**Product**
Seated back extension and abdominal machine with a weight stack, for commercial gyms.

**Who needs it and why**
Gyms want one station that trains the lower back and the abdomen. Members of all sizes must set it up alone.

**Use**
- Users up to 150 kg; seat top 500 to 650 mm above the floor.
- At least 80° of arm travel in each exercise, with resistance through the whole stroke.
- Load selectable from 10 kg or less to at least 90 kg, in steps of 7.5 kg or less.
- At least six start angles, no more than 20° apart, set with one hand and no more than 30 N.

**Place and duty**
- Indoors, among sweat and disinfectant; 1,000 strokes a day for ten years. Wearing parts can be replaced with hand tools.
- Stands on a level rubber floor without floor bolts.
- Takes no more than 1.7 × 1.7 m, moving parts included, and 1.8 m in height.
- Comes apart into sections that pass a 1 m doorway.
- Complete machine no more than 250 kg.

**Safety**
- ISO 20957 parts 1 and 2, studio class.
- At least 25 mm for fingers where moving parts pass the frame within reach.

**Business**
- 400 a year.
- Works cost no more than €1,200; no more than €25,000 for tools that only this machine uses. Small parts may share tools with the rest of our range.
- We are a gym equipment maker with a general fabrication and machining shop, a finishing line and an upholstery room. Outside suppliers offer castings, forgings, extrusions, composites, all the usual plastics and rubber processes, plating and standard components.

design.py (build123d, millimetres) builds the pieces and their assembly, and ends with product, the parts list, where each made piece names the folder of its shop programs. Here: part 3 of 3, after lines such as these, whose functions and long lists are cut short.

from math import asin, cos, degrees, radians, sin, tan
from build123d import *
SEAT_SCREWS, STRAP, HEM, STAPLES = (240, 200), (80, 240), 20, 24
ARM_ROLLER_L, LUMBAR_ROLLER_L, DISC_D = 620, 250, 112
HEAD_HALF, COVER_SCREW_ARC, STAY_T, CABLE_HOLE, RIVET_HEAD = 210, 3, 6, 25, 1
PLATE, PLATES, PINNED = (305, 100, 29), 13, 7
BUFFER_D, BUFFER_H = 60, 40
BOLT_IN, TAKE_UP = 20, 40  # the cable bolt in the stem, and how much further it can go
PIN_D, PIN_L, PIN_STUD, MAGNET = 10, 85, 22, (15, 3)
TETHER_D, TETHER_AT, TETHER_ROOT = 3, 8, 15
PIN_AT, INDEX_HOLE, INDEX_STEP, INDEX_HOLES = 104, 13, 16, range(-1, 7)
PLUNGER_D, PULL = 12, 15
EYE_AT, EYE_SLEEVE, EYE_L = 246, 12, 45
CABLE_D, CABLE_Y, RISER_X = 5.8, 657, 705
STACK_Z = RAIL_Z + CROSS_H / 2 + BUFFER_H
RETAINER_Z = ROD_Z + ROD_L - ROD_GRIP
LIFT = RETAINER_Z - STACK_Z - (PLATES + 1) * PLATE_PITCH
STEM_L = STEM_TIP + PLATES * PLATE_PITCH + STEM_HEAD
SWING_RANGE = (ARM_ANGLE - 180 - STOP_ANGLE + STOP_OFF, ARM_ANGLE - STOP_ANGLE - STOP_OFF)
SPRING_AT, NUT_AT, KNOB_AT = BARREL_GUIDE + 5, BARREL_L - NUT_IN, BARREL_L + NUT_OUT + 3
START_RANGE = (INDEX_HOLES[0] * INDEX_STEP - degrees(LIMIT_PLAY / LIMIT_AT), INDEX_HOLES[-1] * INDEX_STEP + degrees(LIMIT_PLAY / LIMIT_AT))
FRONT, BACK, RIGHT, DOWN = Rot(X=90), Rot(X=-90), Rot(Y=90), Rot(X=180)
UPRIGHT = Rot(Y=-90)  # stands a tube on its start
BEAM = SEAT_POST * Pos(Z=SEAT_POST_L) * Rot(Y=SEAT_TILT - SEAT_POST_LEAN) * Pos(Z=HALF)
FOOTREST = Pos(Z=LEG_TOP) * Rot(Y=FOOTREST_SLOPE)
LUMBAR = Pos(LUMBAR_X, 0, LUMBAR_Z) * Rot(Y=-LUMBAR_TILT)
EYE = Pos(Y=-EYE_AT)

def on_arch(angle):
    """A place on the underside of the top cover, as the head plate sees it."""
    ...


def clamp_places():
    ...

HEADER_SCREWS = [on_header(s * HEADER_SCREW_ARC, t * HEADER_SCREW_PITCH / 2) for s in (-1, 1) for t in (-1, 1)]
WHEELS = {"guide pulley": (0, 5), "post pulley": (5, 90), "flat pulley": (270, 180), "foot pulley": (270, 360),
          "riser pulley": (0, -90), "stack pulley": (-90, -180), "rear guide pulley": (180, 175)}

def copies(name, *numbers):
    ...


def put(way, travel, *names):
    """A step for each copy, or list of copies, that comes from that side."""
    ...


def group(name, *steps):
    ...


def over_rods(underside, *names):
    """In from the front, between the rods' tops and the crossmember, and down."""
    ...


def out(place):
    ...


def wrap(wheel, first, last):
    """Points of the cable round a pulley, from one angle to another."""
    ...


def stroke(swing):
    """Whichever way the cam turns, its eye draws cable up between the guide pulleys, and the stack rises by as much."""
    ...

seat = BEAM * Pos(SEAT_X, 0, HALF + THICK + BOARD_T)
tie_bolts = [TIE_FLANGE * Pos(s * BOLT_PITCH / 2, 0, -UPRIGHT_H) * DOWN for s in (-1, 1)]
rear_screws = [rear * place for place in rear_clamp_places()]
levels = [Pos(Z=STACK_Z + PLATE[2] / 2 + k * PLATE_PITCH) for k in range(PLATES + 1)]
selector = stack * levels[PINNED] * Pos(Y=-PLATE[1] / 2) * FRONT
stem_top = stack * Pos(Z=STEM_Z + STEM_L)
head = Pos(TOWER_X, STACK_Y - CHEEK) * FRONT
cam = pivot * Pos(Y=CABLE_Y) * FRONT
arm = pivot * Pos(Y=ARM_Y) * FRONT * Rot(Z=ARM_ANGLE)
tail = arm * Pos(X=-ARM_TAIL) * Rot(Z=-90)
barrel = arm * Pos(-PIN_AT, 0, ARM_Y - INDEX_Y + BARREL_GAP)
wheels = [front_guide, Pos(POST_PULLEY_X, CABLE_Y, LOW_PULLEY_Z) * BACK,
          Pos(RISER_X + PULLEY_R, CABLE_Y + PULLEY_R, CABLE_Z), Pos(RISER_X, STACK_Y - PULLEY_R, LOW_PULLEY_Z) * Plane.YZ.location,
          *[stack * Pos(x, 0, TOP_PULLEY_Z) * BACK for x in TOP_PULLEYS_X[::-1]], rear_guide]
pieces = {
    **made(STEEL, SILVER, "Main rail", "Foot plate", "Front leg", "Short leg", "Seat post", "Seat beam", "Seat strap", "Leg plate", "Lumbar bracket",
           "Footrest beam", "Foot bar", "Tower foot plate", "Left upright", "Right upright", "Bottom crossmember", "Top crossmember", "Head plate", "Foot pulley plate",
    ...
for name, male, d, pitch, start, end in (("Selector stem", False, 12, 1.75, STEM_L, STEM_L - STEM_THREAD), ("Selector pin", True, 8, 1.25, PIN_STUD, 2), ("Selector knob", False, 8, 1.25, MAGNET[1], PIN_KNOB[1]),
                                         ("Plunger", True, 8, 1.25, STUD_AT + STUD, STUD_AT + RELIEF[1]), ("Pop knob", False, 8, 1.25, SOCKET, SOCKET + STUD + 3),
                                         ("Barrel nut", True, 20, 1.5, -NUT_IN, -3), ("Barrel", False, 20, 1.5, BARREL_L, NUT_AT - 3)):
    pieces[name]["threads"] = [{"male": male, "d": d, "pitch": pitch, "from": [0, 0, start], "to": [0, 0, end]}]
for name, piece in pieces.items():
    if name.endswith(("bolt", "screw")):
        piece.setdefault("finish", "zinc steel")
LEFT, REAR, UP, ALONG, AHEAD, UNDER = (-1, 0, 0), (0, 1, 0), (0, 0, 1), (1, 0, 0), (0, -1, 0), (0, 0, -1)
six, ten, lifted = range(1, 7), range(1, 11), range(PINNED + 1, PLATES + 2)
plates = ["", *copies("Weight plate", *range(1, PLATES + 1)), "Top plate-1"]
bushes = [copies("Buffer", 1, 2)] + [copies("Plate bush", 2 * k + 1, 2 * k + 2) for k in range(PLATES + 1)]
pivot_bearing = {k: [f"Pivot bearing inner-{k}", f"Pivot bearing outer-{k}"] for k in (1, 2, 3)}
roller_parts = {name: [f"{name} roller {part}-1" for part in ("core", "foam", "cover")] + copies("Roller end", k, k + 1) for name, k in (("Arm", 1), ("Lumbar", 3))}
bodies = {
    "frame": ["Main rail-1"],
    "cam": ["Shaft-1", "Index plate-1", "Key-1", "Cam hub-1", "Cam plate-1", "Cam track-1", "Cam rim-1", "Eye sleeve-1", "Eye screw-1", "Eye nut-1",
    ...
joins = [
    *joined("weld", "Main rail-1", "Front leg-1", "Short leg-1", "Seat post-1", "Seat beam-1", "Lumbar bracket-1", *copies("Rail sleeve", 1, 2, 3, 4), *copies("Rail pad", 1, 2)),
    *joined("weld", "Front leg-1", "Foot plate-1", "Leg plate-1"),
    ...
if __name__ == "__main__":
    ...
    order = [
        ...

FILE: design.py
        *group("seat frame", put(UP, 100, "Main rail-1"), put(AHEAD, 150, copies("Rail sleeve", 1, 2, 3, 4)), put(REAR, 50, copies("Rail pad", 1, 2)), put(LEFT, 100, "Front leg-1"),
               put(UNDER, 80, "Short leg-1", copies("Foot plate", 1, 2)), put(UP, 100, "Leg plate-1", "Seat post-1"),
               put(out(BEAM * UPRIGHT), 700, "Seat beam-1"), put(UP, 100, copies("Seat strap", 1, 2), "Lumbar bracket-1"),
               put(UNDER, 50, copies("Shoe", 1, 2)), put(out(BEAM * UPRIGHT), 50, "Tube cap-1")),
        *group("upper tie", put(UP, 100, "Upper tie-1"), put(LEFT, 50, "Flange-3"), put(AHEAD, 50, "Flange-4")),
        *group("footrest", put(out(FOOTREST), 100, "Footrest beam-1", copies("Footrest sleeve", 1, 2)), put(LEFT, 100, "Foot bar-1"), put(ALONG, 100, "Foot bar-2"),
               put(AHEAD, 200, copies("Foot grip", 1, 3)), put(REAR, 200, copies("Foot grip", 2, 4))),
        *put(UP, 100, "@tower"), *put(AHEAD, 200, "@pivot frame", "@seat frame"), *put(ALONG, 600, "@upper tie"), *put(UP, 200, "@footrest"),
        *put(AHEAD, 150, copies("Washer", 1, 2, 3, 4), copies("Rail bolt", 1, 2, 3, 4)),
        *put(REAR, 150, copies("Washer", 5, 6), copies("Tower bolt", 1, 2)),
        *put(out(tie_bolts[0]), 120, copies("Washer", 7, 8), copies("Tie bolt", 1, 2)),
        *put(out(FOOTREST), 100, copies("Washer", 9, 10), copies("Footrest bolt", 1, 2)), *put(-out(FOOTREST), 30, copies("Washer", 11, 12), copies("Locknut", 1, 2)),
        *over_rods(STACK_Z - BUFFER_H, *bushes[0]),
        *[step for k, level in enumerate(levels, 1) for step in group(f"plate {k}", put(UP, 40, plates[k], bushes[k])) + over_rods(level.position.Z - PLATE[2] / 2, f"@plate {k}")],

        {"put": ["Selector stem-1"], "path": [[0, 0, STEM_L], [0, -300, 0]]}, *put(AHEAD, 120, "Stem pin-1"),
        *over_rods(RETAINER_Z, "Rod retainer-1"), *put(AHEAD, 40, copies("Cover screw", 9, 10)),
        # the cable is threaded now, bolt first, up the right upright and down through the crossmember; it is only drawn
        *put(UP, 80, "Cable nut-1", "Cable bolt-1"),
        *group("shaft", put(UP, 50, "Shaft-1"), put(AHEAD, 150, "Index plate-1")),
        *group("eye", put(UP, 50, "Cable eye-1"), put(REAR, 30, "Eye sleeve-1")),
        # the eye screw's low head faces the post, and leaves a finger's room there
        *group("cam", put(UP, 50, "Cam plate-1"), put(REAR, 80, "Cam hub-1", "Cam track-1", "Cam rim-1"),
               [{"put": ["@eye"], "path": [[0, 0, -35], [0, 60, 0]]}], put(AHEAD, 50, "Eye screw-1"), put(REAR, 30, "Eye nut-1")),
        *put(AHEAD, 250, "@shaft"), *put(ALONG, 40, "Key-1"), *put(REAR, 100, "@cam", "Hub washer-1", "End screw-1"),
        *[step for k, name in enumerate(WHEELS, 1) for step in
          group(name, put(UP, 50, [f"Pulley bearing inner-{k}", f"Pulley bearing outer-{k}"]),
                put(out(wheels[k - 1]), 40, f"Pulley spacer-{2 * k}"), put(-out(wheels[k - 1]), 40, f"Pulley spacer-{2 * k - 1}", f"Pulley-{k}"))],
        *put(REAR, 80, "@guide pulley", "Post pulley bolt-1", "@post pulley", "Cable keeper-1", "Post pulley bolt-2", "@rear guide pulley", "Post pulley bolt-3"),
        *[{"put": [f"Locknut-{k}"], "path": [[0, -17, 0], [side, 0, 0]]} for k, side in ((3, -80), (5, 80))], *put(AHEAD, 20, "Locknut-4"),
        *put(UP, 80, "Guard spacer-1", "Pulley guard-1", "@flat pulley", "Pulley guard-2", "Flat pulley bolt-1"),
        *put(AHEAD, 160, "@foot pulley"), *put(ALONG, 80, "Cable keeper-2", "Pulley bolt-1"),
        {"put": ["@riser pulley"], "path": [[-90, 0, 0], [0, 150, 0]]},
        {"put": ["Cable keeper-3"], "from": REAR, "travel": 120, "turn": {"at": wheels[4].position, "axis": REAR, "angle": -80}},  # its finger swings into the window
        *put(REAR, 120, "Pulley bolt-2", "@stack pulley", "Cable keeper-4", "Pulley bolt-3"),
        *group("stop", put(UP, 50, "Stop peg-1"), put(REAR, 60, "Bumper-1")), *put(AHEAD, 60, "@stop"), *put(REAR, 40, "End screw-6"),
        *group("counterweight", put(UP, 50, "Counterweight-1"), put(REAR, 60, "Tail pin-1")),
        *group("arm", put(UP, 50, "Arm-1"), put(REAR, 150, copies("Limit pin", 1, 2), "Barrel-1", "Arm hub-1"), put(AHEAD, 150, "Spindle-1", "Spindle plug-2"),
               put(REAR, 50, "Spindle plug-1"), put(AHEAD, 700, "Spindle disc-1"), put(out(tail * FRONT), 60, "Tail plate-1", "@counterweight"),
               put(out(tail * BACK), 40, copies("Counterweight bolt", 1, 2)), put(out(arm * RIGHT), 50, "Tube cap-2"),
               put(AHEAD, 60, ["Nose bearing inner-1", "Nose bearing outer-1"]), put(REAR, 60, pivot_bearing[3]),
               put(AHEAD, 160, "Plunger-1", "Plunger spring-1", "Barrel nut-1", "Pop knob-1")),
        *group("cap", put(UP, 50, "Pivot cap-1"), put(REAR, 20, "Cap ring-1")),
        *put(AHEAD, 150, "@arm", "Retaining washer-1", "End screw-2", "@cap"),

        *[step for name, (core, foam, cover, near, far) in roller_parts.items() for step in
          group(name + " sleeve", put(UP, 50, cover), put(AHEAD, 60, near)) +
          group(name + " roller", put(UP, 50, core), put(AHEAD, ARM_ROLLER_L, foam, f"@{name} sleeve"), put(REAR, 60, far))],
        *put(AHEAD, ARM_ROLLER_L + 20, "@Arm roller", "End disc-1", "End screw-3"),
        *group("lumbar pad", put(UP, 50, "Lumbar axle-1"), put(AHEAD, 300, "@Lumbar roller")),
        *put(out(LUMBAR), 200, "@lumbar pad", copies("End disc", 2, 3)), *put(AHEAD, 50, "End screw-4"), *put(REAR, 50, "End screw-5"),
        *group("seat", put(UP, 50, "Seat board-1"), put(UNDER, 40, "Seat backing-1"), put(out(seat), 100, copies("Seat nut", 1, 2, 3, 4), "Seat foam-1", "Seat cover-1"),
               put(-out(seat), 30, copies("Staple", *range(1, STAPLES + 1)))),
        *put(UP, 100, "@seat"), *put(-out(seat), 40, copies("Pad screw", 1, 2, 3, 4)),
        *put(REAR, 100, "Rear shroud-1", copies("Shroud clamp", *range(7, 17))),
        *[step for side in (ten[:5], ten[5:]) for step in put(out(rear_screws[side[0]]), 40, copies("Rear screw", *side))],
        *put(AHEAD, 100, "Front shroud-1", "Placard-1", copies("Shroud clamp", *six)),
        *[step for k in (0, 3) for step in put(out(clamp_places()[k]), 40, copies("Cover screw", k + 1, k + 2, k + 3))],
        *put(AHEAD, 100, "Header-1", "Nameplate-1"),
        *[step for k in (0, 2) for step in put(out(HEADER_SCREWS[k]), 40, copies("Header screw", k + 1, k + 2))],
        *put(UP, 60, "Top cover-1"),
        *[step for k, s in ((7, -1), (8, 1)) for step in put(out(head * on_arch(s * COVER_SCREW_ARC)), 40, f"Cover screw-{k}")],
        *group("selector", put(UP, 50, "Selector knob-1"), put(REAR, 130, "Magnet-1", "Selector pin-1")), *put(AHEAD, 160, "@selector"),
    ]

    rope = [["eye", (cam * EYE * Pos(Y=-EYE_L)).position, UNDER],
            *[spot for wheel, turn in zip(wheels[:-1], WHEELS.values()) for spot in wrap(wheel, *turn)],
            ["stack", (stem_top * Pos(Z=TAKE_UP + 20)).position, UNDER]]
    tether = [["selector", (selector * Pos(-TETHER_ROOT / 2, 0, TETHER_AT + TETHER_D / 2)).position, LEFT], ["stack", (selector * Pos(-50, 50, 20)).position, UP],
              ["stack", (stem_top * Pos(-40, -55, -30)).position, UP], ["stack", (stem_top * Pos(-7, 0, 8)).position, ALONG]]

    product = {
        "name": "Seated back extension and abdominal machine", "yearly": 400, "pieces": pieces, "bodies": bodies, "joins": joins, "order": order,
        "joints": [
            # + is back extension, - the abdominal stroke; the stops act on the arm, so each further hole moves 16 degrees from + to -
            {"name": "swing", "type": "hinge", "on": "frame", "moves": "cam", "at": cam.position, "axis": REAR, "range": SWING_RANGE,
             "holds_by": "hand"},  # the user holds it, and the stack's weight returns it to 0 from either side
            {"name": "eye", "type": "hinge", "on": "cam", "moves": "eye", "at": (cam * EYE).position, "axis": REAR, "slack": True},
            {"name": "start", "type": "hinge", "on": "cam", "moves": "arm", "at": arm.position, "axis": REAR, "range": START_RANGE,
             "after": {"pull": PULL}, "holds_by": ["Plunger-1", "Index plate-1"]},
            {"name": "pull", "type": "slide", "on": "arm", "moves": "plunger", "at": barrel.position, "axis": AHEAD, "range": [0, PULL]},
            {"name": "lift", "type": "slide", "on": "frame", "moves": "stack", "at": stem_top.position, "axis": UP, "range": [0, LIFT], "holds_by": "hand"},
            {"name": "select", "type": "slide", "on": "stack", "moves": "selector", "at": selector.position, "axis": AHEAD, "range": [0, PIN_L + 5], "comes_out": True},  # its magnet keeps it in
            *[{"name": name, "type": "hinge", "on": "frame", "moves": name, "at": wheel.position, "axis": out(wheel)} for name, wheel in zip(WHEELS, wheels)]],
        "stops": [
            *[{"joint": "swing", "at": end, "between": [pin, "Bumper-1"]} for end, pin in zip(SWING_RANGE, ("Tail pin-1", "Limit pin-2"))],
            {"joint": "lift", "at": 0, "between": [plates[PINNED + 1], bushes[PINNED][0]]}, {"joint": "lift", "at": LIFT, "between": [bushes[-1][0], "Rod retainer-1"]},
            *[{"joint": "start", "at": end, "between": ["Limit pin-1", "Index plate-1"]} for end in START_RANGE],
            {"joint": "pull", "at": 0, "between": ["Plunger-1", "Barrel-1"]}, {"joint": "pull", "at": PULL, "between": ["Plunger-1", "Barrel nut-1"]}],
        "springs": [{"copy": "Plunger spring-1", "from": ["plunger", (barrel * Pos(Z=SPRING_AT)).position], "to": ["arm", (barrel * Pos(Z=NUT_AT)).position]}],
        "cables": [{"d": CABLE_D, "finish": "black plastic", "through": rope},  # jacketed 7 x 19 steel rope
                   {"d": TETHER_D, "finish": "black plastic", "through": tether}],  # coiled, from the knob's groove to the cable bolt; drawn plain
        "carries": [{"on": ["Seat cover-1"], "newtons": 1500}],
        "show": [*[{"move": stroke(swing), "seconds": 0.55, "steady": True} for swing in (25, 75, 25, 0)],
                 {"move": {"pull": PULL}, "seconds": 0.2}, {"move": {"start": 2 * INDEX_STEP}, "seconds": 0.5}, {"move": {"pull": 0}, "seconds": 0.2},
                 *[{"move": stroke(swing), "seconds": 0.5, "steady": True} for swing in (-20, -52, -20, 0)],
                 {"move": {"pull": PULL}, "seconds": 0.2}, {"move": {"start": 0}, "seconds": 0.5}, {"move": {"pull": 0}, "seconds": 0.2}],
        "spec": {"size": [None, None, 1620],  # worked by back or chest, with up to 840 N on the roller
                 "loads": [{"joint": "swing", "newton_metres": 290}, {"on": "Foot bar-1", "newtons": 1000, "way": LEFT}, {"on": "Lumbar bracket-1", "newtons": 1000, "way": ALONG}]},
    }
